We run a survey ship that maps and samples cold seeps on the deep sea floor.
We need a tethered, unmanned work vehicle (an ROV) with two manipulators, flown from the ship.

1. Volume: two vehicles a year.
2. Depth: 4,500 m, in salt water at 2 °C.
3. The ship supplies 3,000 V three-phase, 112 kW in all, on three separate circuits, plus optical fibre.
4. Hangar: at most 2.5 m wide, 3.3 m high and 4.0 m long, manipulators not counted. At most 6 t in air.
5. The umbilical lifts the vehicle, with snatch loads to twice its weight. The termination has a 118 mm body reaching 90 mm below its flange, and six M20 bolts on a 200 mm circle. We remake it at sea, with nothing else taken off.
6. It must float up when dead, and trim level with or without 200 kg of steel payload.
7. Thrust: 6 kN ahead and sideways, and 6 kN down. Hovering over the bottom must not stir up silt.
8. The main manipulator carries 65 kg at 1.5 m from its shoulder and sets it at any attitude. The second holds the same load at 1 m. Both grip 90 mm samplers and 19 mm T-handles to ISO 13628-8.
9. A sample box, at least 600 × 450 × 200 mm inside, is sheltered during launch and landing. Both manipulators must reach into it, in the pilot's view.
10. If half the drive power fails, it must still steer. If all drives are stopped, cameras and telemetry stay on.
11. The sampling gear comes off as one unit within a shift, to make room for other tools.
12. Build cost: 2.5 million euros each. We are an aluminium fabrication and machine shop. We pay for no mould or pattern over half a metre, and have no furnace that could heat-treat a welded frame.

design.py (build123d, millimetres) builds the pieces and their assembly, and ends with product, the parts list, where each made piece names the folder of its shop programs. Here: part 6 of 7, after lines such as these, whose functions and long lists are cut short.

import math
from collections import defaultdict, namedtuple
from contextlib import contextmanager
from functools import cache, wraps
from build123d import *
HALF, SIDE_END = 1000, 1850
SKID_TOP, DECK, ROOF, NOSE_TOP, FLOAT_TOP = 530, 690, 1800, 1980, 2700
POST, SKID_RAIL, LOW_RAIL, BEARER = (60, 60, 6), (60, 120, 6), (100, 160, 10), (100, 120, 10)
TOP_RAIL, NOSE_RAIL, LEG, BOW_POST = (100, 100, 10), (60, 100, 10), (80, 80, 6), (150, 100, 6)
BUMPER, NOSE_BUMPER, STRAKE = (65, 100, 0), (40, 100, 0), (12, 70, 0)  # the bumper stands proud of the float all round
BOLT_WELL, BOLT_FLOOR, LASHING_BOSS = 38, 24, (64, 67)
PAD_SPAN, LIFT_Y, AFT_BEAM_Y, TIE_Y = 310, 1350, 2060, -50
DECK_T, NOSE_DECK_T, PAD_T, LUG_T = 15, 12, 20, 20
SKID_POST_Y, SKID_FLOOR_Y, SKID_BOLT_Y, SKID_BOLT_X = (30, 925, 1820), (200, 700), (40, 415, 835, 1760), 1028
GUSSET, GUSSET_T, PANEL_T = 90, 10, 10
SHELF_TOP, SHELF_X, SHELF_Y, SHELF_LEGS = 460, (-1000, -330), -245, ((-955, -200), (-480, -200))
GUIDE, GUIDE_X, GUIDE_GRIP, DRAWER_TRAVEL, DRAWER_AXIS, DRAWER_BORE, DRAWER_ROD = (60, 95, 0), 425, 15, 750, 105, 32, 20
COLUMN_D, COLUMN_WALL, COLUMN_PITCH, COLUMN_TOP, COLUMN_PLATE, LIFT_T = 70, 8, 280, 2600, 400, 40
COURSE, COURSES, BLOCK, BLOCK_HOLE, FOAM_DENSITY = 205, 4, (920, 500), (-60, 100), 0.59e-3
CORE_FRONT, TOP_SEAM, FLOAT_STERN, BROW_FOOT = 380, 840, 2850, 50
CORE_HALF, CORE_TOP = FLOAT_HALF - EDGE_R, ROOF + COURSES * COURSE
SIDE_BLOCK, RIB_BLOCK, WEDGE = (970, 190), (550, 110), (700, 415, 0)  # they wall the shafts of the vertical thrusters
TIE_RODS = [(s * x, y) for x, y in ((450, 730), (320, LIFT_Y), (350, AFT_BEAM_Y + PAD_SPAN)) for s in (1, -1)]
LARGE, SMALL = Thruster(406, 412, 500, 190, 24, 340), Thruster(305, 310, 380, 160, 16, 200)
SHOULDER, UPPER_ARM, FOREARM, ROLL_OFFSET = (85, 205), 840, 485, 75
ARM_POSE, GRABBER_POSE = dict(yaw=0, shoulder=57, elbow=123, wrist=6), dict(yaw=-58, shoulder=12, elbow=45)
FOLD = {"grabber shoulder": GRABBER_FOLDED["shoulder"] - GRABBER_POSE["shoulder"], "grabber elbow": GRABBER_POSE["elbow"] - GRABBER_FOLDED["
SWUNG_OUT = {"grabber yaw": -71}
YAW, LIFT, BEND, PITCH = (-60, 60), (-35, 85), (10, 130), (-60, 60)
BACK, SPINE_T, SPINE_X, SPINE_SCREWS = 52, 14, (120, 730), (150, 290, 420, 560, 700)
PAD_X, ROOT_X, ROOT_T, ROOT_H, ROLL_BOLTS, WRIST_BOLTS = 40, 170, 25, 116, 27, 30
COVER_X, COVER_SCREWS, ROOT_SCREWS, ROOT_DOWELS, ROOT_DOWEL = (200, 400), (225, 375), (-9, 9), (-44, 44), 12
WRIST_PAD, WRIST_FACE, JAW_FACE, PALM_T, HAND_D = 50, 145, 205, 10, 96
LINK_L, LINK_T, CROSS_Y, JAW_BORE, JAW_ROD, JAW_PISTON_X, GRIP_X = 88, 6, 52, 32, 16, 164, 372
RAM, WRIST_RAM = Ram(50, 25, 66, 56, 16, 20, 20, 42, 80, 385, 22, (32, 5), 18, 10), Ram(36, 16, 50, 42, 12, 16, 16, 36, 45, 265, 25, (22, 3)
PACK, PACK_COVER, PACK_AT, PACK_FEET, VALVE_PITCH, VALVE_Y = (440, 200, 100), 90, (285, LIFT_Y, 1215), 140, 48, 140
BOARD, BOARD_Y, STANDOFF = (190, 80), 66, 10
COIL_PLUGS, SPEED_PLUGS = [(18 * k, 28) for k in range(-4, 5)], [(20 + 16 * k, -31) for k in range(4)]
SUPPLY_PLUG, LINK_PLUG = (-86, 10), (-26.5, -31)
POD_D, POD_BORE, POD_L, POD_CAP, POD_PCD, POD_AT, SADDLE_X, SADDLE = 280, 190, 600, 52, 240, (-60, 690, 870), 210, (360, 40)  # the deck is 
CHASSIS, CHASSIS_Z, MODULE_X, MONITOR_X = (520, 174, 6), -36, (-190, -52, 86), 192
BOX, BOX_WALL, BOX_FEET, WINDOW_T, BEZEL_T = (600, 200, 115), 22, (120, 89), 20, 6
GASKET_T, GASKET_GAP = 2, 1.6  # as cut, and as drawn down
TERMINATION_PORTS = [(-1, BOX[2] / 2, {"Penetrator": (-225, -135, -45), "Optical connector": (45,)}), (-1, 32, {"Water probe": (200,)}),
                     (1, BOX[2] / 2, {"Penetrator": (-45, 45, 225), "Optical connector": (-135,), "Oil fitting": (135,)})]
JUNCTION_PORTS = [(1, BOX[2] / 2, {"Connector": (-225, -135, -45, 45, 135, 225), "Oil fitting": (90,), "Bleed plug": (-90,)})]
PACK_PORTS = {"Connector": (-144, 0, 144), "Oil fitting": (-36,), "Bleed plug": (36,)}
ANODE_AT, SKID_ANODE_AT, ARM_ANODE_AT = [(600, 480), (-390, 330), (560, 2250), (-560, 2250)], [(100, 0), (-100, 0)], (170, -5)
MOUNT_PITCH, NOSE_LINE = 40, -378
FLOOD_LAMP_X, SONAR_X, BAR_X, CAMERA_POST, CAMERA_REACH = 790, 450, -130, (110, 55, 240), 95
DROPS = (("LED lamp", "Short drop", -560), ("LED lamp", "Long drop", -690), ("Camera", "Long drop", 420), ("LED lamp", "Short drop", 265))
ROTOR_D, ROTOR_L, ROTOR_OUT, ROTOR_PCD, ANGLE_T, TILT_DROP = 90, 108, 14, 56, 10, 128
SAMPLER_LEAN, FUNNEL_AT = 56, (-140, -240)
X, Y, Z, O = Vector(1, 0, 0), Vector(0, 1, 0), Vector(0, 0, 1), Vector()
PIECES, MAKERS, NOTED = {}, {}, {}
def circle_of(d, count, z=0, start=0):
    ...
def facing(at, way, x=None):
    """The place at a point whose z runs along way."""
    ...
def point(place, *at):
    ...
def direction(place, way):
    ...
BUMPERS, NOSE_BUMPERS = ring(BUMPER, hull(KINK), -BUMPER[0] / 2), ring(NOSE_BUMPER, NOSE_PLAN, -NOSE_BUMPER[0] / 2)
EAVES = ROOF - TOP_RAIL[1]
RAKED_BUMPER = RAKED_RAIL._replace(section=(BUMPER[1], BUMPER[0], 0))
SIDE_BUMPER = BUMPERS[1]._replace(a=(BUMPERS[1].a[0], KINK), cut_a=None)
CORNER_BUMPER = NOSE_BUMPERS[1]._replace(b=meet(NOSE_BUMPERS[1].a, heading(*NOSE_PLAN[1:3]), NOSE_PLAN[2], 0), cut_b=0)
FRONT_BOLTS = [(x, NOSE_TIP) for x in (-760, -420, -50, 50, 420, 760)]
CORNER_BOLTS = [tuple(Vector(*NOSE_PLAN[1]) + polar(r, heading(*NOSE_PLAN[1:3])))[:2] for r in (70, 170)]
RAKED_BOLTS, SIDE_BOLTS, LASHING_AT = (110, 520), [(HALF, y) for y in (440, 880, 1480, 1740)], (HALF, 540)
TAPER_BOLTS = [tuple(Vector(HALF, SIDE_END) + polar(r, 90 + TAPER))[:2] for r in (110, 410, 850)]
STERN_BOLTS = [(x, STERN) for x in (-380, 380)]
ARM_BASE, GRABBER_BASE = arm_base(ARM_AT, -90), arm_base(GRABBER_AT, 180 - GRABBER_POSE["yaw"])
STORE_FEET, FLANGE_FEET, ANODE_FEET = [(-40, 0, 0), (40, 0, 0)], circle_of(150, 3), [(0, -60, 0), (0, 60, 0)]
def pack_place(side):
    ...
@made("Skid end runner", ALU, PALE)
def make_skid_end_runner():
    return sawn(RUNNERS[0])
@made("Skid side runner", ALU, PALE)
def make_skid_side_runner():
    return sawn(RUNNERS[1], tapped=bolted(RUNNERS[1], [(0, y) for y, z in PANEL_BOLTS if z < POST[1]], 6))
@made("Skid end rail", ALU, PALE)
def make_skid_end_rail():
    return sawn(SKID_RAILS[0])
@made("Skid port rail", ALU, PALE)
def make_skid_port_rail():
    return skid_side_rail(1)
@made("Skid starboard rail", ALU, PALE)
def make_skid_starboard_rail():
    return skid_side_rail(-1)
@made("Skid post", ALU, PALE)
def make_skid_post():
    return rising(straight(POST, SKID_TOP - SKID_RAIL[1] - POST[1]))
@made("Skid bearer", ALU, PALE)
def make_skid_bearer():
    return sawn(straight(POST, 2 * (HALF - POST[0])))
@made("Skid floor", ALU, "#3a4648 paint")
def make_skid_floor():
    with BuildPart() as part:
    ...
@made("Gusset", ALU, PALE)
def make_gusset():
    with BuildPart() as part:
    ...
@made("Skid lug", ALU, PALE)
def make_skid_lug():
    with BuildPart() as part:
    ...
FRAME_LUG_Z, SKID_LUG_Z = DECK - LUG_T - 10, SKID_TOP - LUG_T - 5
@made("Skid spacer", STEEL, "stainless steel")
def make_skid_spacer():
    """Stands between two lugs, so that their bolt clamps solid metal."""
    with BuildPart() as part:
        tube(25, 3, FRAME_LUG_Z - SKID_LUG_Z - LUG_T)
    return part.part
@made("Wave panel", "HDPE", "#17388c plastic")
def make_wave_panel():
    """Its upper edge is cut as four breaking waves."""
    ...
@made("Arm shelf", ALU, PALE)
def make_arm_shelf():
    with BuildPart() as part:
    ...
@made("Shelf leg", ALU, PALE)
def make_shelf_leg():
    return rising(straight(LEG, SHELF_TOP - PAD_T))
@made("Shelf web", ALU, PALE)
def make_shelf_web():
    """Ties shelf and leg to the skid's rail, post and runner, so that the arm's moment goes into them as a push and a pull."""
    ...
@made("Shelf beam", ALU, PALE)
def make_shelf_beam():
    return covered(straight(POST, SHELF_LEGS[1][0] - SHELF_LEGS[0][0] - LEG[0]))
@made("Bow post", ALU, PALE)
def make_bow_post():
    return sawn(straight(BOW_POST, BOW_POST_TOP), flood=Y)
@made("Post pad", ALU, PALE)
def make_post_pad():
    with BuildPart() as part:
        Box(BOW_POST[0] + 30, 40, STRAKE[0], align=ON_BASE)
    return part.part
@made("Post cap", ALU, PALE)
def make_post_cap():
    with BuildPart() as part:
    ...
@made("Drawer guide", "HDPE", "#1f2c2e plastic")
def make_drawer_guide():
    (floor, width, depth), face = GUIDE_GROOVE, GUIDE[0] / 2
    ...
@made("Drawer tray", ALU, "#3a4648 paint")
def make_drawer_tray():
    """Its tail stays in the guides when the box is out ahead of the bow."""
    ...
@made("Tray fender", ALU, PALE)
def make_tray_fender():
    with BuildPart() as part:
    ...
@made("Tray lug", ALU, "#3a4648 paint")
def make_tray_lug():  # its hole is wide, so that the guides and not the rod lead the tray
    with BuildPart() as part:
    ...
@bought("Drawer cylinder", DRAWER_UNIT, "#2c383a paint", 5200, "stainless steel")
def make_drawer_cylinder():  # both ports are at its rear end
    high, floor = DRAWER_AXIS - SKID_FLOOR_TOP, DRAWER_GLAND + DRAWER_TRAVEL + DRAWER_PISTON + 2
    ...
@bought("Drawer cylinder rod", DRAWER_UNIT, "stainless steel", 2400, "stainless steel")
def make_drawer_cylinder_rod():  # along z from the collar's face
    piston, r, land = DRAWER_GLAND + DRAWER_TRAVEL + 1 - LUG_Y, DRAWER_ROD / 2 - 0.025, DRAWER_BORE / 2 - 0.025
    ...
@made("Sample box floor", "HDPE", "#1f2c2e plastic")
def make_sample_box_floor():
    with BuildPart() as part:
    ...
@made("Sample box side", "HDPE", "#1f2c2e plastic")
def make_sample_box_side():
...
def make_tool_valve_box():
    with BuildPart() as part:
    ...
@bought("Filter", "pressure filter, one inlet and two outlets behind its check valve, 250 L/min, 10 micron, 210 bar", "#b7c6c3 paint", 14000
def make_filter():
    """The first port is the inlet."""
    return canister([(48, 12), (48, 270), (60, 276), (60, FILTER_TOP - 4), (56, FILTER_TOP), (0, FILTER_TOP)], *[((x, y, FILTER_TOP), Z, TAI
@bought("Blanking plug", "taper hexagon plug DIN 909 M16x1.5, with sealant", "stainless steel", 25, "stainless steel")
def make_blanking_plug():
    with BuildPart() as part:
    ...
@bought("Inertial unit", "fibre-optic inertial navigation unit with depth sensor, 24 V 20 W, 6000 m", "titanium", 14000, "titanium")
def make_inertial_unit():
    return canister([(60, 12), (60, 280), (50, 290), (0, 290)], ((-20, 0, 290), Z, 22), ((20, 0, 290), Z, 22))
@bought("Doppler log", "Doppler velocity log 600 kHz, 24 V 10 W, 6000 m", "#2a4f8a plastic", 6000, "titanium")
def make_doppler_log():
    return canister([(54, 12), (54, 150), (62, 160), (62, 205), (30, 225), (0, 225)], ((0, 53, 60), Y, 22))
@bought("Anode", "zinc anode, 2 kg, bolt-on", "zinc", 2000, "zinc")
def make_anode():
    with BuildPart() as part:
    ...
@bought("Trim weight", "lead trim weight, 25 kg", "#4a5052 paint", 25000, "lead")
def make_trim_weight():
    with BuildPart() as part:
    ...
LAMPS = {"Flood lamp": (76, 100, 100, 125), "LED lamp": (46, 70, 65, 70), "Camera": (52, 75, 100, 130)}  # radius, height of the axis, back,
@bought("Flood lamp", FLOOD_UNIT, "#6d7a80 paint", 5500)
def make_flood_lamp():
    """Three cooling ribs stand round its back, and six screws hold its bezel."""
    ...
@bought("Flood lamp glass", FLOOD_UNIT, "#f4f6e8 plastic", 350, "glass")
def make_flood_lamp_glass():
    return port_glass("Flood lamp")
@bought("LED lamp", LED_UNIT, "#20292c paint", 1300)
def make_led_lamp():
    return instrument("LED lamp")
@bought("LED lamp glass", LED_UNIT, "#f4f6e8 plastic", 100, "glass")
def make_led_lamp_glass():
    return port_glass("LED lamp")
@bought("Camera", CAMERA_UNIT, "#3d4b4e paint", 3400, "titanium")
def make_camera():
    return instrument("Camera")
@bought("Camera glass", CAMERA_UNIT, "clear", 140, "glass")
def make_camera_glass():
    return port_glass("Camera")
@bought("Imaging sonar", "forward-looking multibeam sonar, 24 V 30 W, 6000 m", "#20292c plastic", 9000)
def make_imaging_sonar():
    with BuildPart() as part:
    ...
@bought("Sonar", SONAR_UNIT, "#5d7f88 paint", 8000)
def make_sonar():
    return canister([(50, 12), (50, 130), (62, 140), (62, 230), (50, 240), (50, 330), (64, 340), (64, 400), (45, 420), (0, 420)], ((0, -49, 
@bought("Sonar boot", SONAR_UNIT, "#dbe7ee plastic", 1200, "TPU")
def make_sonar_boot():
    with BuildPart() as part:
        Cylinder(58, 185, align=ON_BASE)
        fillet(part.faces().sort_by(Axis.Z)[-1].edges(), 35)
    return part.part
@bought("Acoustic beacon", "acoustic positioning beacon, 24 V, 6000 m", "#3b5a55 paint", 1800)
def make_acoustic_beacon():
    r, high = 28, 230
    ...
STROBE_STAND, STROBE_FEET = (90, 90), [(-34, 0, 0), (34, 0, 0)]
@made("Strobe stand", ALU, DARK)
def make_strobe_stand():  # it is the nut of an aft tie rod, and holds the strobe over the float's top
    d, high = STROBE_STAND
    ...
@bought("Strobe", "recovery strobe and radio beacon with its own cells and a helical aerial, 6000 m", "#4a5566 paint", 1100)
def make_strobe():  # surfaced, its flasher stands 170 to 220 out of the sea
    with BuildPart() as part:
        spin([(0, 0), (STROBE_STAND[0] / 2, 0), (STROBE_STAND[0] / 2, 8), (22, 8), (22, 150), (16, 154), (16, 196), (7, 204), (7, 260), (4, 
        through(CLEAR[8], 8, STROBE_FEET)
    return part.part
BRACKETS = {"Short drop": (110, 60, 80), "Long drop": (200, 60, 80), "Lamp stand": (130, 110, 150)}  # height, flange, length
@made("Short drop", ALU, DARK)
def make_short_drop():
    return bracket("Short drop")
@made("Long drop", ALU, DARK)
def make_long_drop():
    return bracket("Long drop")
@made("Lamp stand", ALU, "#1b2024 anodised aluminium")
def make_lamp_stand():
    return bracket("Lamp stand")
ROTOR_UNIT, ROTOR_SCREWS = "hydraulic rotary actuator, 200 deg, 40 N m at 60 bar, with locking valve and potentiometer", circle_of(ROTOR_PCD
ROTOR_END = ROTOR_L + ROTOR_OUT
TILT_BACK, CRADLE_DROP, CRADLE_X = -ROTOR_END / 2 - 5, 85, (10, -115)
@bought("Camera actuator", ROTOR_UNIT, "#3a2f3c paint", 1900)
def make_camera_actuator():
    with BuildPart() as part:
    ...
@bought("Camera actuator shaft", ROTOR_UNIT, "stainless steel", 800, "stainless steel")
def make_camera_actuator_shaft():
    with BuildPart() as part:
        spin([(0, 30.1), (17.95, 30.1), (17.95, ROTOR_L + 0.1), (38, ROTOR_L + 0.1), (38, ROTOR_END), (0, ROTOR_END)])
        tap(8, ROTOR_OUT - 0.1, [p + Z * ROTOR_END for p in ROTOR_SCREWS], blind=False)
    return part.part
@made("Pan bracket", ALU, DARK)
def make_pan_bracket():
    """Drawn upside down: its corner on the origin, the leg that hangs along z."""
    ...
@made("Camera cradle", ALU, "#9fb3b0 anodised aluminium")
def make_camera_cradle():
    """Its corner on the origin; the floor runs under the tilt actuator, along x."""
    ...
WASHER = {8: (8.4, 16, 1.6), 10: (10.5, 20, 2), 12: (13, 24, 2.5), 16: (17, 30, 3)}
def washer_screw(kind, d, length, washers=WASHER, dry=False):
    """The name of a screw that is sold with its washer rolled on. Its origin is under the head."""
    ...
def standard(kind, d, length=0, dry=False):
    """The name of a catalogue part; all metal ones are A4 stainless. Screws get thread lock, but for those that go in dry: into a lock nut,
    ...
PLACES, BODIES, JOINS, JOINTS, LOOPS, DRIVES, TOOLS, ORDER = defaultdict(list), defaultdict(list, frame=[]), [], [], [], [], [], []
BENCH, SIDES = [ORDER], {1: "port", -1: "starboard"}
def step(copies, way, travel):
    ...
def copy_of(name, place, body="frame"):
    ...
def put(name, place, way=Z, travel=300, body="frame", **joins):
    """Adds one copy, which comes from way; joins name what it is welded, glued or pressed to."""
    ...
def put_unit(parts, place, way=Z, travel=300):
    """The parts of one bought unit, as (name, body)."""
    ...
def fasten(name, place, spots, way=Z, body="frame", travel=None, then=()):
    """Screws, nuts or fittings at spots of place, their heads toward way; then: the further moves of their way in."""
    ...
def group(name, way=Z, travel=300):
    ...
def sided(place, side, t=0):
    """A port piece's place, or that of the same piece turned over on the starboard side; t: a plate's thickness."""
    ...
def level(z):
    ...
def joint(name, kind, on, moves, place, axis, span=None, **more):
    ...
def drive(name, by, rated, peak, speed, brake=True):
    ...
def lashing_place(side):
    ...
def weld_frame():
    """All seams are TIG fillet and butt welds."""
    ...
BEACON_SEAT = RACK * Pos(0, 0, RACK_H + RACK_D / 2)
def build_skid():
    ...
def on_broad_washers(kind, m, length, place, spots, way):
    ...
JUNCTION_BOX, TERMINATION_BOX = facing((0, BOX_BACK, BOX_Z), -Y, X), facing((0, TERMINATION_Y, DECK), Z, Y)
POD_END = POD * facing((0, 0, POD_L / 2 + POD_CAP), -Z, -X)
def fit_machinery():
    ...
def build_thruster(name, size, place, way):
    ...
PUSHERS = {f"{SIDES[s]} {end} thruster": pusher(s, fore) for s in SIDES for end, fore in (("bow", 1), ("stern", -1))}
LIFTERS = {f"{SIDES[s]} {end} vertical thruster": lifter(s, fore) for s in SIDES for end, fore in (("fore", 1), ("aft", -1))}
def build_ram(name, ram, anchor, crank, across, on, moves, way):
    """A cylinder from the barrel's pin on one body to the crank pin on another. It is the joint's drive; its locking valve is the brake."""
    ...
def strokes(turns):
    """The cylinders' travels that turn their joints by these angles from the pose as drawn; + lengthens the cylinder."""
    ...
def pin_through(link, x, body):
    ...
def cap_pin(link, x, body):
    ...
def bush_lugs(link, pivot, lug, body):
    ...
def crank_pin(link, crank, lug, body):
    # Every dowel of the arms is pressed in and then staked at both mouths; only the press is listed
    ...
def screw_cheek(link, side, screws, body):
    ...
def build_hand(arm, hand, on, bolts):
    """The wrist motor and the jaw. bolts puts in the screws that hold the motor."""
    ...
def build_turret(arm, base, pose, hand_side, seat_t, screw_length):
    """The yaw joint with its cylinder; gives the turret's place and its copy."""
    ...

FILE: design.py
def build_arm(arm, pose, turret, lug):
    """Shoulder and elbow; then forearm roll and wrist pitch if the pose names a wrist; then the hand."""
    turret_body, upper_body, elbow_body = (f"{arm} {n}" for n in ("turret", "upper arm", "elbow"))
    upper = turret * Pos(SHOULDER[0], 0, SHOULDER[1]) * Rot(0, -pose["shoulder"], 0)
    elbow = upper * Pos(UPPER_ARM, 0) * Rot(0, pose["elbow"], 0)
    left, stowed = direction(turret, Y), pose["yaw"] != 0
    flat = lambda link, crank: point(link, crank.X, 0, crank.Y)
    spine_screws = [(x, SPINE_Z) for x in SPINE_SCREWS]
    put("Upper arm right plate", upper, [-left * 60, direction(upper, Z) * 80] if stowed else -left, 60, upper_body)
    for x in UPPER_PINS[::3]:
        pin_through(upper, x, upper_body)
    with group(arm + " knuckle", left, 120):
        knuckle = put("Elbow knuckle", elbow, body=elbow_body)
        bush_lugs(elbow, (0, 0), knuckle, elbow_body)
    for name, on, moves, x, link, crank_at, holder in (("shoulder", turret_body, upper_body, RAM.reach, turret, SHOULDER_CRANK, lug), ("elbow", upper_body, elbow_body, UPPER_ARM - RAM.reach, elbow, ELBOW_CRANK, knuckle)):
        other = on if name == "shoulder" else moves
        free = [direction(upper, X * 55)] if name == "shoulder" else [direction(upper, -Z * 100), left * 100]
        way = [*free, Z * 300, left * 500] if stowed else direction(upper, -Z)
        build_ram(f"{arm} {name}", RAM, point(upper, x, 0, 0), flat(link, crank_at), left if name == "shoulder" else -left, upper_body, other, way)
        crank_pin(link, crank_at, holder, other)
        pin_through(upper, x, upper_body)
        if name == "shoulder":
            joint(arm + " shoulder", "hinge", on, moves, upper, -Y, [a - pose["shoulder"] for a in LIFT])
        else:
            joint(arm + " elbow", "hinge", on, moves, elbow, -Y, [pose["elbow"] - a for a in BEND[::-1]])
    put("Upper arm spine", upper * Pos(SPINE_X[0], 0, SPINE_Z), left, 100, upper_body)
    screw_cheek(upper, -1, spine_screws, upper_body)
    put("Upper arm left plate", upper, left, 40, upper_body)
    screw_cheek(upper, 1, spine_screws, upper_body)
    for x in UPPER_PINS:
        cap_pin(upper, x, upper_body)
    anode = upper * facing((ARM_ANODE_AT[0], POCKET - PIN_L / 2, ARM_ANODE_AT[1]), -Y, X)
    put("Arm anode", anode, -left, 40, upper_body)
    fasten(standard("Screw", 8, 20, dry=True), anode * Pos(0, 0, 10), ARM_ANODE_FEET, body=upper_body)
    fore = elbow * Pos(0, 0, ROLL_OFFSET)
    knuckle_bolts = lambda: fasten(standard("Screw", 10, 40), fore, [(PAD_X - 25, y, z) for y, z in ROLL_PATTERN], -X, elbow_body, 110)
    if "wrist" not in pose:
        hand = fore * Pos(PAD_X - WRIST_PAD, 0)
        return dict(turret=turret, upper=upper, fore=fore, hand=hand, fingers=build_hand(arm, hand, elbow_body, knuckle_bolts))
    fore_body, wrist_body, ahead = arm + " forearm", arm + " wrist", direction(fore, X)
    hand = fore * Pos(FOREARM, 0) * Rot(0, -pose["wrist"], 0)
    roll = put_unit([("Roll actuator", elbow_body), ("Roll actuator shaft", fore_body)], fore, ahead, 100)
    knuckle_bolts()
    joint(arm + " forearm roll", "hinge", elbow_body, fore_body, fore * Pos(ROOT_X, 0), X, (-90, 90))
    drive(arm + " forearm roll", roll, 310, 340, 45)
    with group(arm + " forearm root", ahead, 50):
        root = put("Forearm root", fore * Pos(ROOT_X, 0), body=fore_body)
        for z in ROOT_DOWELS:
            put(standard("Dowel", ROOT_DOWEL, 120), fore * Pos(ROOT_X + ROOT_T / 2, -60, z) * ALONG_Y, left, 130, fore_body, press=root)
    fasten(standard("Screw", 10, 30), fore, [(ROOT_X + ROOT_T - 11, y, z) for y, z in ROLL_PATTERN], X, fore_body)
    put("Forearm right plate", fore, -left, 60, fore_body)
    put("Forearm cover", fore * Pos(COVER_X[0], 0, COVER_Z), left, 100, fore_body)
    screw_cheek(fore, -1, FORE_SCREWS, fore_body)
    put("Forearm left plate", fore, left, 40, fore_body)
    screw_cheek(fore, 1, FORE_SCREWS, fore_body)
    with group(arm + " hand", direction(hand, X), 100):
        knuckle = put("Wrist knuckle", hand, body=wrist_body)
        bush_lugs(hand, (0, 0), knuckle, wrist_body)
        fingers = build_hand(arm, hand, wrist_body, lambda: fasten(standard("Screw", 12, 45), hand, [(26, 0, z) for z in (-WRIST_BOLTS, WRIST_BOLTS)], -X, wrist_body, 90))
    build_ram(arm + " wrist", WRIST_RAM, point(fore, FORE_PINS[0], 0, 0), flat(hand, WRIST_CRANK), -left, fore_body, wrist_body, direction(fore, -Z))
    crank_pin(hand, WRIST_CRANK, knuckle, wrist_body)
    for x in FORE_PINS:
        pin_through(fore, x, fore_body)
        cap_pin(fore, x, fore_body)
    joint(arm + " wrist pitch", "hinge", fore_body, wrist_body, hand, -Y, [a - pose["wrist"] for a in PITCH])
    return dict(turret=turret, upper=upper, fore=fore, hand=hand, fingers=fingers)


def fit_instrument(name, place, body="frame", t=8, then=()):
    """A lamp or camera on a bracket's face, held from behind it."""
    parts = [(name, body)] + [(name + " glass", body)] * (name in LAMPS)
    put_unit(parts, place, direction(place, Z), 40)
    fasten(standard("Bolt", 8, 20 if t > 6 else 16), place * Pos(0, 0, -t), mount_holes(0, 0), -Z, body, then=then)


def fit_bracketed(name, bracket_name, place):
    out, open_side = direction(place, Z), direction(place, X)
    put(bracket_name, place, Y if out.Z > 0 else -Z)
    fasten(washer_screw("Bolt", 8, 20), place * Pos(0, 0, 8 + WASHER[8][2]), mount_holes(0, 0), then=[open_side * (200 if out.Z > 0 else 40), out * 600])
    fit_instrument(name, place * Pos(0, 0, BRACKETS[bracket_name][0]), then=[open_side * 60, out * 300] * (name == "LED lamp"))


PAN = Pos(0, NOSE_LINE, NOSE_TOP) * Rot(0, 180, -90)
TILT = Pos(TILT_BACK, NOSE_LINE, NOSE_TOP - ROTOR_END - TILT_DROP) * ALONG_X * Rot(0, 0, 180)  # its hoses leave ahead, clear of the cradle


def fit_nose():
    deck, screw = NOSE_TOP + NOSE_DECK_T, standard("Screw", 8, 22)
    by = put_unit([("Camera actuator", "frame"), ("Camera actuator shaft", "pan head")], PAN, -Z)
    fasten(standard("Screw", 8, 25), PAN * Pos(0, 0, -NOSE_DECK_T), ROTOR_SCREWS, -Z)
    joint("pan", "hinge", "frame", "pan head", PAN * Pos(0, 0, ROTOR_L), -Z, (-90, 90))
    drive("pan", by, 35, 40, 30)
    put("Pan bracket", facing((TILT_BACK - ANGLE_T, NOSE_LINE, NOSE_TOP - ROTOR_END), -Z, X), -Z, body="pan head")
    fasten(screw, PAN * Pos(0, 0, ROTOR_END + ANGLE_T), ROTOR_SCREWS, body="pan head")
    by = put_unit([("Camera actuator", "pan head"), ("Camera actuator shaft", "tilt head")], TILT, -Z)
    fasten(screw, TILT * Pos(0, 0, -ANGLE_T), ROTOR_SCREWS, -Z, "pan head")
    joint("tilt", "hinge", "pan head", "tilt head", TILT * Pos(0, 0, ROTOR_L), -Z, (-90, 30))  # straight down, it looks into the sample box
    drive("tilt", by, 35, 40, 30)
    floor = TILT.position.Z - CRADLE_DROP
    with group("camera cradle", -Y):
        put("Camera cradle", Pos(TILT_BACK + ROTOR_END + ANGLE_T, NOSE_LINE, floor) * Rot(0, 0, 180), body="tilt head")
        for name, x in zip(("Camera", "LED lamp"), CRADLE_X):
            fit_instrument(name, Pos(x, NOSE_LINE, floor) * Rot(0, 180, 0), "tilt head", ANGLE_T)
    fasten(screw, TILT * Pos(0, 0, ROTOR_END + ANGLE_T), ROTOR_SCREWS, body="tilt head")
    for name, drop, x in DROPS:
        fit_bracketed(name, drop, Pos(x, NOSE_LINE, NOSE_TOP) * Rot(0, 180, 0))
    fit_bracketed("Flood lamp", "Lamp stand", Pos(FLOOD_LAMP_X, NOSE_LINE, deck))
    fit_bracketed("Imaging sonar", "Short drop", Pos(BAR_X, NOSE_LINE, deck))
    sonar = Pos(SONAR_X, NOSE_LINE - 15, deck)
    step([copy_of("Sonar", sonar), copy_of("Sonar boot", sonar * Pos(0, 0, 420))], Z, 300)
    fasten(standard("Bolt", 10, 25), sonar * Pos(0, 0, 12), FLANGE_FEET)
    for x in BEACON_X:  # a responder, and a transponder to back it up
        fit_instrument("Acoustic beacon", BEACON_SEAT * Pos(x, 85, BEZEL_T), t=BEZEL_T)
    fit_instrument("Camera", Pos(CAMERA_POST[0], CAMERA_POST[1] - CAMERA_REACH, DECK + CAMERA_POST[2] + GUSSET_T), t=GUSSET_T)


def fit_bumper():
    nose, top = NOSE_TOP - NOSE_RAIL[1] / 2, ROOF - TOP_RAIL[1] / 2
    runs = [("Front bumper", NOSE_BUMPERS[0], nose, FRONT_BOLTS, (1,)), ("Corner bumper", CORNER_BUMPER, nose, CORNER_BOLTS, SIDES),
            ("Side bumper", SIDE_BUMPER, top, SIDE_BOLTS, SIDES), ("Taper bumper", BUMPERS[2], top, TAPER_BOLTS, SIDES), ("Stern bumper", BUMPERS[3], top, STERN_BOLTS, (1,))]
    for name, member, z, spots, sides in runs:
        for s in sides:
            place = sided(member.place(level(z)), s)
            put(name, place, direction(place, -Y), 200)
            on_broad_washers("Bolt", 10, 40, place, [(member.along(at), member.section[0] / 2 - BOLT_FLOOR) for at in spots], -Y)
    for s in SIDES:
        place = RAKED_BUMPER.place(Plane.YZ.offset(s * (HALF + BUMPER[0] / 2)))
        put(f"{SIDES[s].capitalize()} raked bumper", place, X * s, 200)
        on_broad_washers("Bolt", 10, 40, place, [(x, 0, s * (BOLT_FLOOR - BUMPER[0] / 2)) for x in RAKED_BOLTS], Z * s)
        tag, swivel, shackle = lashing_place(s) * Pos(0, 0, LASHING_BOSS[1]), f"{SIDES[s]} hoist ring", f"{SIDES[s]} shackle"
        put_unit([("Hoist ring bolt", "frame"), ("Hoist ring", swivel)], tag, X * s, 60)
        eye = facing(point(tag, TAG_EYE), Z, Y * s)
        put("Shackle", eye, -Z, 60, shackle)
        put("Shackle pin", eye, Y * s, 90, shackle)
        joint(swivel, "hinge", "frame", swivel, tag, Z, slack=True)
        joint(shackle, "hinge", swivel, shackle, eye, X, (-90, 0), slack=True)


def fit_float():
    """The blocks and fillers are bonded with epoxy, the shell is bonded round them, and all is faired and painted as one."""
    length, width = BLOCK
    nose_x, half, wall = CORE_HALF - length / 2, width / 2, level((ROOF + CORE_TOP) / 2)

    def stacks(name, place, beside_it, sides=SIDES, first=0):
        """A stack of blocks on each side; the lowest is bonded to the piece beside it."""
        found = {}
        for s in sides:
            stack = found[s] = []
            for course in range(first, COURSES):
                stack.append(put(name, sided(Pos(0, 0, ROOF + course * COURSE) * place, s, COURSE), travel=900, glue=stack[-1:] or beside_it[s][first:first + 1]))
        return {s: found.get(s, stack) for s in SIDES}

    def stern_fillers(name, beside_it):
        return {s: [put(name, sided(STERN_FILLERS[name].place(wall), s), travel=900, glue=beside_it[s][-1])] for s in SIDES}

    with group("float", travel=1200):
        middle = stacks("Quarter block", Pos(0, CORE_FRONT + width + half / 2), {1: []}, (1,))
        fore = stacks("Buoyancy block", Pos(nose_x, CORE_FRONT + half), middle)
        stacks("Half block", Pos(nose_x, CORE_FRONT - half / 2), fore, first=1)
        side = stacks("Side block", Pos(CORE_HALF - SIDE_BLOCK[1] / 2, SIDE_END - SIDE_BLOCK[0] / 2) * Rot(0, 0, 90), fore)
        ribs = stacks("Rib block", Pos(RIB_X, LIFT_Y), side)
        quarter = stacks("Quarter block", Pos(width + half / 2, SIDE_END + length / 4) * Rot(0, 0, 90), stern_fillers("Float quarter filler", side))
        aft = stacks("Buoyancy block", Pos(half, SIDE_END + length / 2) * Rot(0, 0, -90), quarter)
        behind = stacks("Quarter block", Pos(0, SIDE_END - half / 2), aft, (1,))
        for s in SIDES:
            for k, inner in ((-1, middle), (1, behind)):
                y = LIFT_Y + k * (RIB_BLOCK[1] + WEDGE[1]) / 2
                put("Float wedge", facing((s * length / 4, y, ROOF + WEDGE[0] / 2), Y * s, X * s), travel=900, glue=[inner[s][0], ribs[s][0]])
                put("Float wedge", facing((s * (CORE_HALF - SIDE_BLOCK[1]), y, CORE_TOP - WEDGE[0] / 2), Y * s, -X * s), travel=900, glue=[side[s][-1], ribs[s][-1]])
        stern_fillers("Float stern filler", aft)
        chin = put("Float chin", Location(), -Y, 700, glue=[fore[s][0] for s in SIDES])
        put("Float middle filler", Pos(0, FILLER_FRONT, (ROOF + COURSE + CORE_TOP) / 2) * Rot(0, 0, 90), travel=900, glue=[fore[s][-1] for s in SIDES])
        put("Float nose filler", Location(), -Y, 700, glue=chin)
        stern = put("Float stern wall", FLOAT_WALLS[3].place(wall), Y, glue=[aft[s][0] for s in SIDES])
        tapers = [put("Float taper wall", sided(TAPER_WALL.place(wall), s), travel=900, glue=stern) for s in SIDES]
        under = {"fore": [fore], "middle": [side, ribs], "stern": [aft]}
        tops = [put(f"Float {name} top", Location(), glue=[below[s][-1] for below in under[name] for s in SIDES]) for name in under]
        brow = put("Float brow", BROW_SEAT, -Y, glue=[chin, tops[0]])
        for s, taper in zip(SIDES, tapers):
            put(f"Float {SIDES[s]} cheek", Pos(s * CORE_HALF, 0), X * s, glue=[brow, taper, *tops[:2], fore[s][0], side[s][0]])
        for (x, y), below in zip(TIE_RODS, (fore, fore, ribs, ribs, aft, aft)):
            put("Float washer", Pos(x, y, CORE_TOP), travel=100, glue=below[1 if x > 0 else -1][-1])
    fasten(standard("Tie rod", 20, 1000), Pos(0, 0, CORE_TOP + 42), TIE_RODS)
    for at in TIE_RODS:
        fasten(standard("Nut", 20), Pos(0, 0, EAVES - GUSSET_T), [at], -Z, travel=60)
    fasten(standard("Nut", 20), Pos(0, 0, CORE_TOP + BEZEL_T), TIE_RODS[:-1], travel=100)
    stand = Pos(*TIE_RODS[-1], CORE_TOP + BEZEL_T)
    put("Strobe stand", stand, travel=150)
    put("Strobe", stand * Pos(0, 0, STROBE_STAND[1]), travel=50)
    fasten(standard("Screw", 8, 25), stand * Pos(0, 0, STROBE_STAND[1] + 8), STROBE_FEET)


# The oil ports that take no hose are plugged; each side's chain of case drains is bled at its far end
SPARE_PORTS = {"Large motor-2/3": "Bleed plug", "Large motor-4/4": "Bleed plug", "Large pump-1/7": "Blanking plug", "Filter-1/3": "Blanking plug"}

def build_vehicle():
    """Gives the links of the two arms."""
    weld_frame()
    head = Pos(0, LIFT_Y, COLUMN_TOP)
    put("Termination", head)
    fasten(standard("Bolt", 20, 65), head, circle_of(200, 6, 25))
    grabber_turret = build_turret("grabber", GRABBER_BASE, GRABBER_POSE, -1, DECK_T, 55)
    fit_machinery()
    for name, seat in PUSHERS.items():
        build_thruster(name, LARGE, seat, [-Z * 20, direction(seat, Z) * 100])
    for name, seat in LIFTERS.items():
        build_thruster(name, SMALL, seat, [direction(seat, -X) * 20, Z * 600])
    for spare, plug in SPARE_PORTS.items():
        fasten(plug, end_of(spare)[1], [O])
    grabber = build_arm("grabber", GRABBER_POSE, *grabber_turret)
    # The stowed arm is raised and folded before it swings out over the camera on the front beam; its elbow has its whole range ahead of the bow
    for entry in JOINTS:
        if entry["name"] in ("grabber yaw", "grabber yaw stroke"):
            entry["after"] = strokes(FOLD)
        if entry["name"] in ("grabber elbow", "grabber elbow stroke"):
            entry["after"] = strokes(SWUNG_OUT)
    fit_bumper()
    fit_nose()
    with group("skid", [-Z * 200, -Y * 400, -Z * 600]):
        build_skid()
    for s in SIDES:
        spots = [(s * SKID_BOLT_X, y) for y in SKID_BOLT_Y]
        for at in spots:
            put("Skid spacer", Pos(*at, SKID_LUG_Z + LUG_T), X * s, 100)
        fasten(standard("Bolt", 16, 200, dry=True), Pos(0, 0, FRAME_LUG_Z + LUG_T), spots)
        fasten(standard("Nut", 16), Pos(0, 0, SKID_LUG_Z), spots, -Z, travel=30)
    arm = build_arm("arm", ARM_POSE, *build_turret("arm", ARM_BASE, ARM_POSE, 1, PAD_T, 35))
    fit_float()
    sampler = arm["hand"] * Pos(GRIP_X, 0) * Rot(0, SAMPLER_LEAN - 90, 0)
    put_unit([("Sampler", "arm hand"), ("Sampler head", "arm hand")], sampler, direction(sampler, -Z))
    # The funnel only stands on the sea bed, and is taken away before the drawer runs out
    put("Funnel", Pos(*FUNNEL_AT), -Y, body="funnel")
    joint("funnel", "slide", "frame", "funnel", Pos(*FUNNEL_AT), -Y, (0, DRAWER_TRAVEL), loose=True)
    return {"arm": arm, "grabber": grabber}


# Supply rails
#   3000 V AC from the ship, on three separate three-phase circuits through the umbilical and the termination box: 13 A to each 55 kW pump motor,
#     2 A at most to the transformer. Each has its own breaker, contactor and insulation monitor on the ship, so the pumps start one at a time, and
#     the electronics run without them. The stop button opens the two motor contactors, which stops every drive and leaves cameras and telemetry on.
#   230 V AC from the transformer, fused at 16 A, to the insulation monitor: 4.5 A on to the power supply, and 3.5 A through its 30 mA trip and
#     the junction box to the lamps, which share no plug with a 24 V lead.
#   24 V DC from the power supply, 41 A on five fuses: 8 A to each valve board, 6 A to the tool valve box, 3 A to computer and multiplexer alone (1.5 A),
#     and 10 A to the instrument switch (5.3 A). From there each camera, sonar and beacon, the inertial unit, the Doppler log, the alarm chain and the
#     leak sensor has a switched channel, an electronic fuse and a pair of cores of its own, so that a wet lead takes out nothing else.
#   Earth: the umbilical's armour is bolted to the frame; each 3000 V and 230 V cable has an earth core, and both boxes and the housing an earth screw with its lug.
# Oil
#   ISO VG 22 throughout: 0.13 Pa s at 2 C, and 0.3 at 4,500 m.
#   206 bar from each pump through its filter and check valve to its valve pack; two hoses link the packs, so that either pump serves all.
#   The starboard filter also feeds the tool valve box. Returns go straight to the pumps' inlets, which the reservoir holds 0.5 bar above the sea.
#   The case drains of each side run from motor to motor, through the pump's case, to the reservoir; each motor's case is open to its nose. The spare ports are plugged.
#   Arms and drawer have DN5 hoses, 4.8 inside and 9 outside. At full speed a cylinder loses 23 bar in them, out and back, the wrist motor 30 and
#     the drawer 13; at 4,500 m 52, 69 and 29. Pan and tilt take 0.2 L/min, through hoses of 3 inside and 6 outside.
#   Six compensators hold the boxes, the packs' covers, the tool valve box, the pump motors and the transformer 0.7 bar above the sea.
#   Each of the seven oil stores vents to the sea at 0.9 bar, so that a weeping valve bursts no cover.
# Drivers and inputs
#   Thruster motors: two pressure valves each, on outputs 1 to 8 of their side's valve board; their speed sensors on its four pulse inputs.
#   Pump solenoids: output 9. The valve boards and the tool valve box take 24 V and the computer's RS-485 by one cable each.
#   The multiplexer takes the computer's data and the video, and its fibre runs to the ship by three optical connectors and the termination's tail.
#   Arm, grabber, drawer, pan and tilt: one servo valve and one locking valve each in the tool valve box. Its controller reads their
#     position encoders, whose leads run in the same sheathed bundles as their hoses. The drawer runs from end to end, and needs none.
#   Alarms: seven level sensors and the water probe, chained on one RS-485 line to the computer; the insulation monitor,
#     the instrument switch and the housing's leak sensor report there too.
# Sheathed leads are drawn as one line whatever their cores; moulded splices, where several leave one plug, and the ties to the frame are left out
SHEATH = "black rubber"
POWER, FEED, SIGNAL, LEAD, FIBRE = (20, "#c8641e rubber"), (14, SHEATH), (10, SHEATH), (4, SHEATH), (8, "#d8b020 rubber")
MAIN, HOSE, LINE, DRAIN, TOOL_HOSE, TAIL = (30, SHEATH), (20, SHEATH), (16, SHEATH), (12, SHEATH), (9, SHEATH), (6, SHEATH)
BUNDLES = {hoses: (d, SHEATH) for hoses, d in ((12, 40), (8, 33), (6, 30), (4, 25), (2, 20))}  # by the number of DN5 hoses that they hold beside their leads
PAN_BUNDLE, TILT_BUNDLE = (18, SHEATH), (14, SHEATH)
COIL_WIRES, EARTH, BARE_FIBRE = ((2, "red rubber"), (2, "blue rubber")), (3, "#5a9a2a rubber"), (2, FIBRE[1])
# The loops that leave the joints their slack: each bundle passes near its joint's axis
SPLICE_X, SHOULDER_TIE = (620, 300), 280
ELBOW_LOOP, WRIST_LOOP, ROLL_LOOP, GRABBER_LOOP = [(825, -115, 5), (75, -130, 25)], [(30, -150, 10)], [(115, -145, -60)], [(45, -155, -50)]
TILT_FEED = [(-150, -395, 1892), (-200, -465, 1835), (-150, -545, 1785), ("pan head", (-40, -535, 1752))]
HEAD_LOOP = [(30, 1600), (-20, 1470), (-120, 1440)]  # y and z of the slack that camera and lamp take up as they pan to the side and tilt down
ARM_FEED = [(-605, 155, 795), (-395, 45, 820), (-280, -165, 730), (-425, -275, 625), (-700, -105, 630), ("arm turret", (-875, -70, 690)), ("arm turret", (-980, -185, 765))]
GRABBER_FEED = [(-530, 210, 755), (-370, 175, 745), (-105, 280, 730), (265, 385, 720), (525, 415, 755), ("grabber turret", (545, 310, 930)), ("grabber turret", (305, 270, 975))]
# Kind, from, to, and the points on its way. An end is a copy, with its outlet's number if it has several.
ROUTES = [
    (MAIN, "Large pump-1/2", "Filter-1/1", (545, 1230, 1260)),
    (MAIN, "Small pump-1/2", "Filter-2/1", (-575, 1250, 1255)),
    (MAIN, "Filter-1/2", "Elbow fitting-2", (565, 1320, 1385), (260, 1220, 1645)),
    (MAIN, "Filter-2/2", "Elbow fitting-6", (-485, 1325, 1460), (-230, 1225, 1620)),
    (MAIN, "Elbow fitting-1", "Large pump-1/1", (240, 950, 1595), (250, 785, 1445)),
    (MAIN, "Elbow fitting-5", "Small pump-1/1", (-320, 1030, 1695), (-385, 815, 1615)),
    (MAIN, "Elbow fitting-4", "Elbow fitting-8"),
    (MAIN, "Elbow fitting-3", "Elbow fitting-7", (15, 1580, 1605)),
    (POWER, "Termination-1/1", "Penetrator-3", (95, 1550, 1745), (175, 1580, 1270)),
    (POWER, "Termination-1/2", "Penetrator-2", (130, 1630, 1510), (250, 1655, 1065)),
    (POWER, "Termination-1/4", "Penetrator-1", (135, 1580, 1775), (265, 1645, 1015)),
    (POWER, "Penetrator-4", "Pump motor-2/1", (-315, 1665, 1245)),
    (POWER, "Penetrator-5", "Pump motor-1/1", (-260, 1820, 930)),
    (FEED, "Penetrator-6", "Transformer-1/1", (-190, 2185, 1140)),
    (HOSE, "Hose fitting-1", "Large motor-1/1", (255, 1120, 1540), (760, 675, 1135)),
    (HOSE, "Hose fitting-2", "Large motor-1/2", (360, 1070, 1560), (715, 720, 1145)),
    (HOSE, "Hose fitting-3", "Small motor-1/1", (230, 1145, 1565), (525, 890, 1340)),
    (HOSE, "Hose fitting-4", "Small motor-1/2", (250, 1260, 1540), (505, 935, 1300)),
    (HOSE, "Hose fitting-5", "Small motor-2/1", (465, 1925, 1425)),
    (HOSE, "Hose fitting-6", "Small motor-2/2", (320, 1565, 1570), (500, 1805, 1510), (620, 1830, 1380)),
    (HOSE, "Hose fitting-7", "Large motor-2/1", (230, 1640, 1570), (550, 2070, 1145)),
    (HOSE, "Hose fitting-8", "Large motor-2/2", (530, 1810, 1435), (510, 1975, 1130)),
    (HOSE, "Hose fitting-9", "Large motor-4/1", (-505, 2075, 1345), (-595, 2145, 1175)),
    (HOSE, "Hose fitting-10", "Large motor-4/2", (-255, 1555, 1550), (-480, 1955, 1130)),
    (HOSE, "Hose fitting-11", "Small motor-4/1", (-255, 1495, 1545), (-555, 1785, 1325)),
    (HOSE, "Hose fitting-12", "Small motor-4/2", (-250, 1440, 1540), (-505, 1760, 1295)),
    (HOSE, "Hose fitting-13", "Small motor-3/1", (-435, 790, 1420)),
    (HOSE, "Hose fitting-14", "Small motor-3/2", (-330, 745, 1435)),
    (HOSE, "Hose fitting-15", "Large motor-3/1", (-565, 975, 1425), (-595, 830, 1180)),
    (HOSE, "Hose fitting-16", "Large motor-3/2", (-325, 1135, 1565), (-640, 645, 1140)),
    (LINE, "Filter-2/3", "Tool valve box-1/3", (-485, 910, 1010)),
    (LINE, "Tool valve box-1/2", "Small pump-1/6", (-435, 470, 915), (-415, 675, 1020)),
    (LINE, "Oil fitting-1", "Large pump-1/6", (125, 1140, 1035), (200, 925, 1005), (335, 875, 955)),
    (LINE, "Oil fitting-2", "Small pump-1/7", (-145, 1260, 780), (-320, 910, 880)),
    (PAN_BUNDLE, "Tool valve box-1/1", "Camera actuator-1", (-310, 465, 1305), (-260, 310, 1640), (-225, 25, 1795), (-145, -315, 1875)),
    (FEED, "Transformer-1/2", "Connector-4", (35, 2240, 1125), (180, 2060, 1090), (240, 1310, 1045)),
    (FEED, "Connector-6", "Connector-8", (415, 950, 1485)),
    (FEED, "Connector-5", "Connector-11", (475, 780, 985), (-115, 1270, 1485)),
    (FEED, "Connector-1", "Tool valve box-1/6", (395, 420, 860)),
    (FEED, "Connector-3", "Connector-19", (350, 665, 1670)),
    (FEED, "Connector-2", "Connector-18", (530, 740, 1440)),
    (FIBRE, "Termination-1/3", "Optical connector-1", (75, 1535, 1775), (185, 1660, 1065)),
    (FIBRE, "Optical connector-2", "Optical connector-3", (-175, 1630, 850), (250, 1160, 855)),
    (DRAIN, "Large motor-2/4", "Small motor-2/4"),
    (DRAIN, "Small motor-2/3", "Small motor-1/4"),
    (DRAIN, "Small motor-1/3", "Large motor-1/3"),
    (DRAIN, "Large motor-1/4", "Large pump-1/5", (885, 560, 1175), (580, 875, 1015)),
    (DRAIN, "Large pump-1/4", "Oil fitting-3"),
    (DRAIN, "Large motor-4/3", "Small motor-4/3"),
    (DRAIN, "Small motor-4/4", "Small motor-3/3"),
    (DRAIN, "Small motor-3/4", "Large motor-3/4", (-515, 970, 1465)),
    (DRAIN, "Large motor-3/3", "Small pump-1/4", (-905, 590, 1160), (-585, 880, 1015)),
    (DRAIN, "Small pump-1/5", "Oil fitting-4", (-200, 1020, 750)),
    (DRAIN, "Oil fitting-9", "Oil fitting-16", (425, 510, 830), (205, 540, 1620)),
    (DRAIN, "Oil fitting-8", "Oil fitting-6", (735, 535, 1010), (580, 845, 1270)),
    (DRAIN, "Oil fitting-10", "Tool valve box-1/5", (-430, 515, 790)),
    (DRAIN, "Oil fitting-11", "Oil fitting-7", (-345, 1260, 1505)),
    (DRAIN, "Oil fitting-12", "Pump motor-1/2"),
    (DRAIN, "Oil fitting-13", "Pump motor-2/2"),
    (DRAIN, "Oil fitting-14", "Transformer-1/3", (150, 2425, 1110)),
    (DRAIN, "Oil fitting-15", "Oil fitting-5", (-190, 2560, 750), (-240, 2440, 790), (-255, 2260, 780)),
    (SIGNAL, "Connector-7", "Inertial unit-1/1", (255, 1285, 910), (180, 2000, 1000), (100, 2195, 1055), (25, 2440, 1085)),
    (SIGNAL, "Inertial unit-1/2", "Doppler log-1", (110, 2550, 1055), (280, 2410, 855), (310, 2210, 660)),
    (SIGNAL, "Connector-14", "LED lamp-2", (-355, 385, 1680)),
    (SIGNAL, "Connector-14", "LED lamp-3", (-250, 570, 1665), (-395, 410, 1670), (-555, 85, 1845)),
    (SIGNAL, "Connector-15", "LED lamp-4", (45, 375, 1685)),
    (SIGNAL, "Connector-15", "Flood lamp-1", (235, 370, 1685), (590, -300, 1870)),
    (SIGNAL, "Connector-16", "Camera-2", (110, 360, 1690)),
    (SIGNAL, "Connector-17", "Sonar-1", (145, 375, 1680), (170, 275, 1720), (390, -575, 1875), (405, -595, 1920)),
    (SIGNAL, "Connector-17", "Imaging sonar-1", (40, 370, 1675), (45, -285, 1865), (75, -330, 1950), (150, -355, 2085), (150, -370, 2140)),
    (SIGNAL, "Connector-17", "Acoustic beacon-1", (55, 350, 1680), (70, -260, 1825), (80, -320, 1955), (45, -315, 2175), (-85, -370, 2635), (-155, -400, 2675)),
    (SIGNAL, "Connector-17", "Acoustic beacon-2", (55, 350, 1680), (70, -260, 1825), (80, -320, 1955), (45, -315, 2175), (70, -355, 2635), (5, -395, 2680)),
    (TAIL, "Connector-16", "Camera-3", (-5, 555, 1620), (85, 385, 970), (65, 130, 830)),
    (TAIL, "Connector-9", "Large pump-1/3", (365, 1295, 1495)),
    (TAIL, "Connector-12", "Small pump-1/3", (-520, 1175, 1290)),
    (TAIL, "Connector-9", "Speed sensor-1", (630, 720, 1245)),
    (TAIL, "Connector-9", "Speed sensor-5", (525, 945, 1615)),
    (TAIL, "Connector-10", "Speed sensor-6", (525, 1755, 1615)),
    (TAIL, "Connector-10", "Speed sensor-2", (485, 2060, 1195)),
    (TAIL, "Connector-13", "Speed sensor-3", (-620, 730, 1220)),
    (TAIL, "Connector-13", "Speed sensor-7", (-525, 945, 1615)),
    (TAIL, "Connector-12", "Speed sensor-8", (-520, 1755, 1610)),
    (TAIL, "Connector-12", "Speed sensor-4", (-475, 2020, 1160)),
    (TAIL, "Connector-7", "Level sensor-2"),
    (TAIL, "Connector-7", "Level sensor-1"),
    (TAIL, "Level sensor-1", "Water probe-1", (190, 1280, 770)),
    (TAIL, "Water probe-1", "Level sensor-4", (795, 2105, 730)),
    (TAIL, "Level sensor-4", "Level sensor-6", (775, 2210, 745), (595, 2455, 775), (405, 2755, 815)),
    (TAIL, "Level sensor-6", "Level sensor-7", (215, 2775, 735), (0, 2685, 735)),
    (TAIL, "Level sensor-7", "Level sensor-5", (-295, 2275, 735), (-370, 2150, 735), (-535, 1930, 730)),
    (TAIL, "Level sensor-1", "Level sensor-3", (70, 1200, 745), (-420, 745, 720)),
    (TOOL_HOSE, "Tool valve box-1/9", "Drawer cylinder-1/1", (-465, 685, 440), (-415, 835, 120)),
    (TOOL_HOSE, "Tool valve box-1/9", "Drawer cylinder-1/2", (-500, 665, 575), (-405, 815, 110)),
    (TOOL_HOSE, "Tool valve box-1/7", "Port fitting-7", (-540, 0, 790)),
    (TOOL_HOSE, "Tool valve box-1/7", "Port fitting-8", (-410, -15, 725)),
    (TOOL_HOSE, "Tool valve box-1/4", "Port fitting-1", (-200, 375, 855), (215, 505, 905)),
    (TOOL_HOSE, "Tool valve box-1/4", "Port fitting-2", (-245, 475, 805), (335, 425, 790)),
    (LEAD, "Tool valve box-1/7", "Probe connector-4", (-545, -5, 705)),
    (LEAD, "Tool valve box-1/4", "Probe connector-1", (-20, 505, 825)),
]

def end_of(end):
    """The body and the place of an outlet."""
    copy, _, outlet_number = end.partition("/")
    name, number = copy.rsplit("-", 1)
    body = next(body for body, copies in BODIES.items() if copy in copies)
    return body, PLACES[name][int(number) - 1] * MAKERS[name]().notes["outlets"][int(outlet_number or 1) - 1]


def cable(kind, start, finish, *way):
    """From outlet to outlet, through points: (x, y, z) on the frame, or (body, point). An end may be (body, place) too."""
    (first, out), (last, into) = [end_of(e) if isinstance(e, str) else e for e in (start, finish)]
    stops = [(first, out.position), *[(w[0], Vector(w[1])) if isinstance(w[0], str) else ("frame", Vector(w)) for w in way], (last, into.position)]
    runs = [(b - a).normalized() for (_, a), (_, b) in zip(stops, stops[1:])]
    ways = [direction(out, Z), *[(a + b).normalized() for a, b in zip(runs, runs[1:])], direction(into, -Z)]
    return {"d": kind[0], "finish": kind[1], "through": [[body, tuple(at), tuple(along)] for (body, at), along in zip(stops, ways)]}


def arm_cables(arm, links, valves, feed, cylinders):
    """One bundle runs up the arm's right side to the wrist motor; it grows thinner as two hoses and a lead leave it for each drive."""
    upper, fore, hand = (links[name] for name in ("upper", "fore", "hand"))
    side, long_arm = -PIN_L / 2 - 38, arm == "arm"
    along = lambda body, link, *spots: [(f"{arm} {body}", point(link, *spot)) for spot in spots]
    splice = lambda body, link, x: [(f"{arm} {body}", link * facing((x, side, 0), way)) for way in (-X, X)]
    high = splice("upper arm", upper, SPLICE_X[0])
    found = [cable(BUNDLES[12 if long_arm else 8], valves, high[0], *feed, *along("upper arm", upper, (SHOULDER_TIE, side - 6, 0)))]
    if long_arm:
        low = splice("forearm", fore, SPLICE_X[1])
        found.append(cable(BUNDLES[6], high[1], low[0], *along("upper arm", upper, ELBOW_LOOP[0]), *along("elbow", fore, ELBOW_LOOP[1])))
        found.append(cable(BUNDLES[4], low[1], "Wrist motor-2", *along("wrist", hand, *WRIST_LOOP)))
        found.append(cable(BUNDLES[2], high[1], "Roll actuator-1", *along("elbow", fore, *ROLL_LOOP)))
    else:
        found.append(cable(BUNDLES[4], high[1], "Wrist motor-1", *along("elbow", hand, *GRABBER_LOOP)))
    for k, (body, link) in zip(cylinders, [("upper arm", upper)] * 2 + [("forearm", fore)]):
        ports = [f"Port fitting-{2 * k - n}" if link is upper else f"Wrist port fitting-{2 - n}" for n in (1, 0)]
        for kind, end in zip((TOOL_HOSE, TOOL_HOSE, LEAD), (*ports, f"Probe connector-{k}")):
            barrel, port = end_of(end)
            at = (link.inverse() * port).position
            under = min(at.Z - 65, -125 if link is upper else -102)
            x = min(max(at.X - 40, SHOULDER_TIE), SPLICE_X[0]) if link is upper else SPLICE_X[1]
            found.append(cable(kind, (f"{arm} {body}", link * facing((x, side, -6), -Z)), (barrel, port), *along(body, link, (0.7 * at.X + 0.3 * x, 0.66 * side, under))))
    return found


def wire(kind, place, start, out, finish, into, *way, body="frame"):
    """A lead inside a housing, in the housing's own coordinates; it leaves start along out, and finish along into."""
    ends = [(body, place * facing(at, along)) for at, along in ((start, out), (finish, into))]
    return cable(kind, *ends, *[(body, point(place, *at)) for at in way])


def pack_wires(place):
    """Supply and link come in by the first connector; the pump's solenoid and the speed sensors share the other two."""
    plug = lambda at, high=7: Vector(at[0], BOARD_Y + at[1], STANDOFF + 1.6 + high)
    inlet, z = PACK[1] - 14, GASKET_GAP + PACK_COVER / 2
    found = [wire(kind, place, plug(at) + X * pin, Z, (x + pin, VALVE_Y - 18, 52), -Y, ((at[0] + x) / 2 + pin, BOARD_Y + at[1] - pin, 46))
             for at, x in zip(COIL_PLUGS, VALVE_X) for kind, pin in zip(COIL_WIRES, (0, 2.5))]
    for k, d, end in ((0, 5, plug(SUPPLY_PLUG, 10)), (0, 3, plug(LINK_PLUG)), (1, 3, plug(COIL_PLUGS[-1])), *[(1 + n // 2, 3, plug(at)) for n, at in enumerate(SPEED_PLUGS)]):
        x = PACK_PORTS["Connector"][k]
        found.append(wire((d, SHEATH), place, (x, inlet, z), -Y, end, Z, (x, VALVE_Y - 2, z + 8), (0.35 * x + 0.65 * end.X, end.Y + 4, z + 16)))
    return found


def housing_wires():
    """230 V goes by the monitor to the supply and the lamps. The valves' plugs take 24 V from the supply, the cameras' and navigation's from the instrument switch; each has a second lead to the computer or the multiplexer."""
    floor, inner, power, data = CHASSIS_Z + CHASSIS[2], POD_CAP + POD_SPIGOT, (4, SHEATH), (2.5, SHEATH)
    mux, computer, supply, monitor = [POD_L / 2 + POD_CAP - x for x in (*MODULE_X, MONITOR_X)]
    tools, cameras, lamps, mains, starboard, port, navigation, optical = POD_PLUGS
    from_plug = lambda kind, p, *rest: wire(kind, POD_END, p + Z * 14, Z, *rest[:2], (p.X, p.Y, inner - 6), *rest[2:])
    found = [wire((5, SHEATH), POD_END, p + Z * 14, Z, (1.7 * p.X, floor + 36, monitor - 10), Y, p + Z * (inner - 30), p + Z * (inner - 4)) for p in (lamps, mains)]
    for p, (z, high) in ((tools, (computer, 44)), (port, (computer, 44)), (starboard, (computer, 76)), (cameras, (mux, 54))):
        side = math.copysign(1, p.X)
        if p is not cameras:
            found.append(from_plug(power, p - Y * 2, (0.57 * p.X, floor + 44 + p.Y / 3, supply - 52), -Z))
        found.append(from_plug(data, p + Y * 2, (side * 50, floor + high, z), X * side, (side * 68, floor + high, z - 40)))
    switch, leak, under = POD_L / 2 + POD_CAP - SWITCH_X, POD_L / 2 + POD_CAP - LEAK_X, CHASSIS_Z - 18
    out, feed, link = [Vector(-y, floor - CHASSIS[2] / 2, POD_L / 2 + POD_CAP - x) for x, y in LEAD_HOLES]
    for p, by, way in ((cameras, 2, [(63, 26, 166), (72, -17, 191), (71, -44, 201)]), (navigation, -2, [(62, 17, 156), (78, -21, 188), (71, -46, 207)])):
        found.append(from_plug(power, p - Y * 2, (45, under, switch - 36 - 3 * by), X, *way))
    found.append(wire(power, POD_END, (-50, floor + 36, supply - 36), -X, (-45, under, switch - 36), -X, feed + Vector(0, 15, 6), feed + Vector(2, -7, 4)))
    found.append(wire(data, POD_END, (-50, floor + 36, computer - 30), -X, (-45, under, switch + 40), -X, link + Vector(3, 4, 1), link + Vector(3, -6, -5)))
    found.append(wire(data, POD_END, (0, under, leak + 10), Z, (0, under, switch - 50), -Z))
    for kind, p, z, high in ((data, navigation + Y * 2, computer, 84), (BARE_FIBRE, optical, mux, 60)):
        found.append(from_plug(kind, p, (p.X, floor + high, z), Y, (p.X, 62, supply - 52), (p.X, 72, z - 50)))
    found.append(wire((5, SHEATH), POD_END, (0, floor + 36, monitor - 4), Y, (0, floor + 64, supply - 52), -Z))
    found.append(wire(data, POD_END, (-10, floor + 36, monitor), Y, (-10, floor + 78, computer - 52), -Z, (-10, floor + 80, supply - 60)))
    found.append(wire(EARTH, POD_END, (8, floor + 66, supply - 52), -Z, POD_EARTH + LUG_BARREL + Z * EARTH_WASHER[2], Z))
    return found + [wire((5, SHEATH), POD_END, (0, floor + 56, a + 52), Z, (0, floor + 56, b - 52), -Z) for a, b in ((supply, computer), (computer, mux))]


def box_wires(place, ports):
    """Each plug has its own terminals on the strip; the fibre passes over it from wall to wall."""
    found, optical = [wire(EARTH, place, (214, 0, 45), X, BOX_EARTH + LUG_BARREL + Z * EARTH_WASHER[2], Z)], []
    for wall, z, places in ports:
        for name, inside in (("Connector", 14), ("Penetrator", 20)):
            found += [wire((5, SHEATH), place, (x, wall * (BOX[1] / 2 - inside), z), -Y * wall, (0.93 * x, wall * 40, z), Y * wall) for x in places.get(name, ())]
        optical += [(Vector(x, wall * (BOX[1] / 2 - 14), z), -Y * wall) for x in places.get("Optical connector", ())]
    if optical:
        over = [Vector(at.X + (optical[1 - k][0].X - at.X) / 8, 0.55 * at.Y, 82) for k, (at, _) in enumerate(optical)]
        found.append(wire(BARE_FIBRE, place, *optical[0], *optical[1], *over))
    return found


def probe_leads(kind, ram, number):
    """The two wires of the position encoder's 4 to 20 mA loop, to its connector in the side of the cap."""
    body = next(body for body, copies in BODIES.items() if f"{kind} cap-{number}" in copies)
    cap, apart = PLACES[f"{kind} cap"][number - 1], Z.cross(LEAD_WAY) * 0.7
    return [wire((1.2, colour), cap * Pos(apart * side), (0, 0, PROBE_SEAT - 7), -Z, LEAD_WAY * (ram.outside / 2 - 7) + Z * LEAD_Z, -LEAD_WAY,
                 LEAD_WAY * -1 + Z * (LEAD_Z + 7), LEAD_WAY * 6 + Z * (LEAD_Z + 0.5), body=body) for (_, colour), side in zip(COIL_WIRES, (1, -1))]


def lay_cables(links):
    found = [cable(*route) for route in ROUTES] + housing_wires() + box_wires(TERMINATION_BOX, TERMINATION_PORTS) + box_wires(JUNCTION_BOX, JUNCTION_PORTS)
    for side in SIDES:
        found += pack_wires(pack_place(side))
    found += [lead for k in range(1, 7) for lead in probe_leads("Cylinder", RAM, k)] + probe_leads("Wrist cylinder", WRIST_RAM, 1)
    for plug, lead, x in (("Connector-16", "Camera-1", 10), ("Connector-15", "LED lamp-1", -115)):
        found.append(cable(SIGNAL, plug, lead, (x * 0.7 - 52, 540, 1660), (x * 0.7 - 45, 400, 1675), (x / 2 - 40, 120, 1730), *[(x, *at) for at in HEAD_LOOP], ("tilt head", (x, NOSE_LINE + 200, 1520))))
    found.append(cable(TILT_BUNDLE, "Camera actuator-1", "Camera actuator-2", *TILT_FEED))
    found.append(cable(LINE, ("funnel", facing((*FUNNEL_AT, 440), -Z)), ("frame", facing((-640, -200, SHELF_TOP - PAD_T - POST[1]), -Z)), (-170, -330, 120), (-330, -400, 25), (-560, -300, 130)))
    found += arm_cables("arm", links["arm"], "Tool valve box-1/7", ARM_FEED, (5, 6, 7))
    return found + arm_cables("grabber", links["grabber"], "Tool valve box-1/8", GRABBER_FEED, (2, 3))


if __name__ == "__main__":
    links = build_vehicle()
    assembly = Compound(children=[
        *[place * make_front_beam() for place in PLACES["Front beam"]],  # Front beam
        *[place * make_lower_side_rail() for place in PLACES["Lower side rail"]],  # Lower side rail
        *[place * make_lower_taper_rail() for place in PLACES["Lower taper rail"]],  # Lower taper rail
        *[place * make_lower_stern_rail() for place in PLACES["Lower stern rail"]],  # Lower stern rail
        *[place * make_deck_bearer() for place in PLACES["Deck bearer"]],  # Deck bearer
        *[place * make_aft_deck_bearer() for place in PLACES["Aft deck bearer"]],  # Aft deck bearer
        *[place * make_grabber_bearer() for place in PLACES["Grabber bearer"]],  # Grabber bearer
        *[place * make_grabber_doubler() for place in PLACES["Grabber doubler"]],  # Grabber doubler
        *[place * make_fore_deck() for place in PLACES["Fore deck"]],  # Fore deck
        *[place * make_aft_deck() for place in PLACES["Aft deck"]],  # Aft deck
        *[place * make_front_strake() for place in PLACES["Front strake"]],  # Front strake
        *[place * make_camera_post() for place in PLACES["Camera post"]],  # Camera post
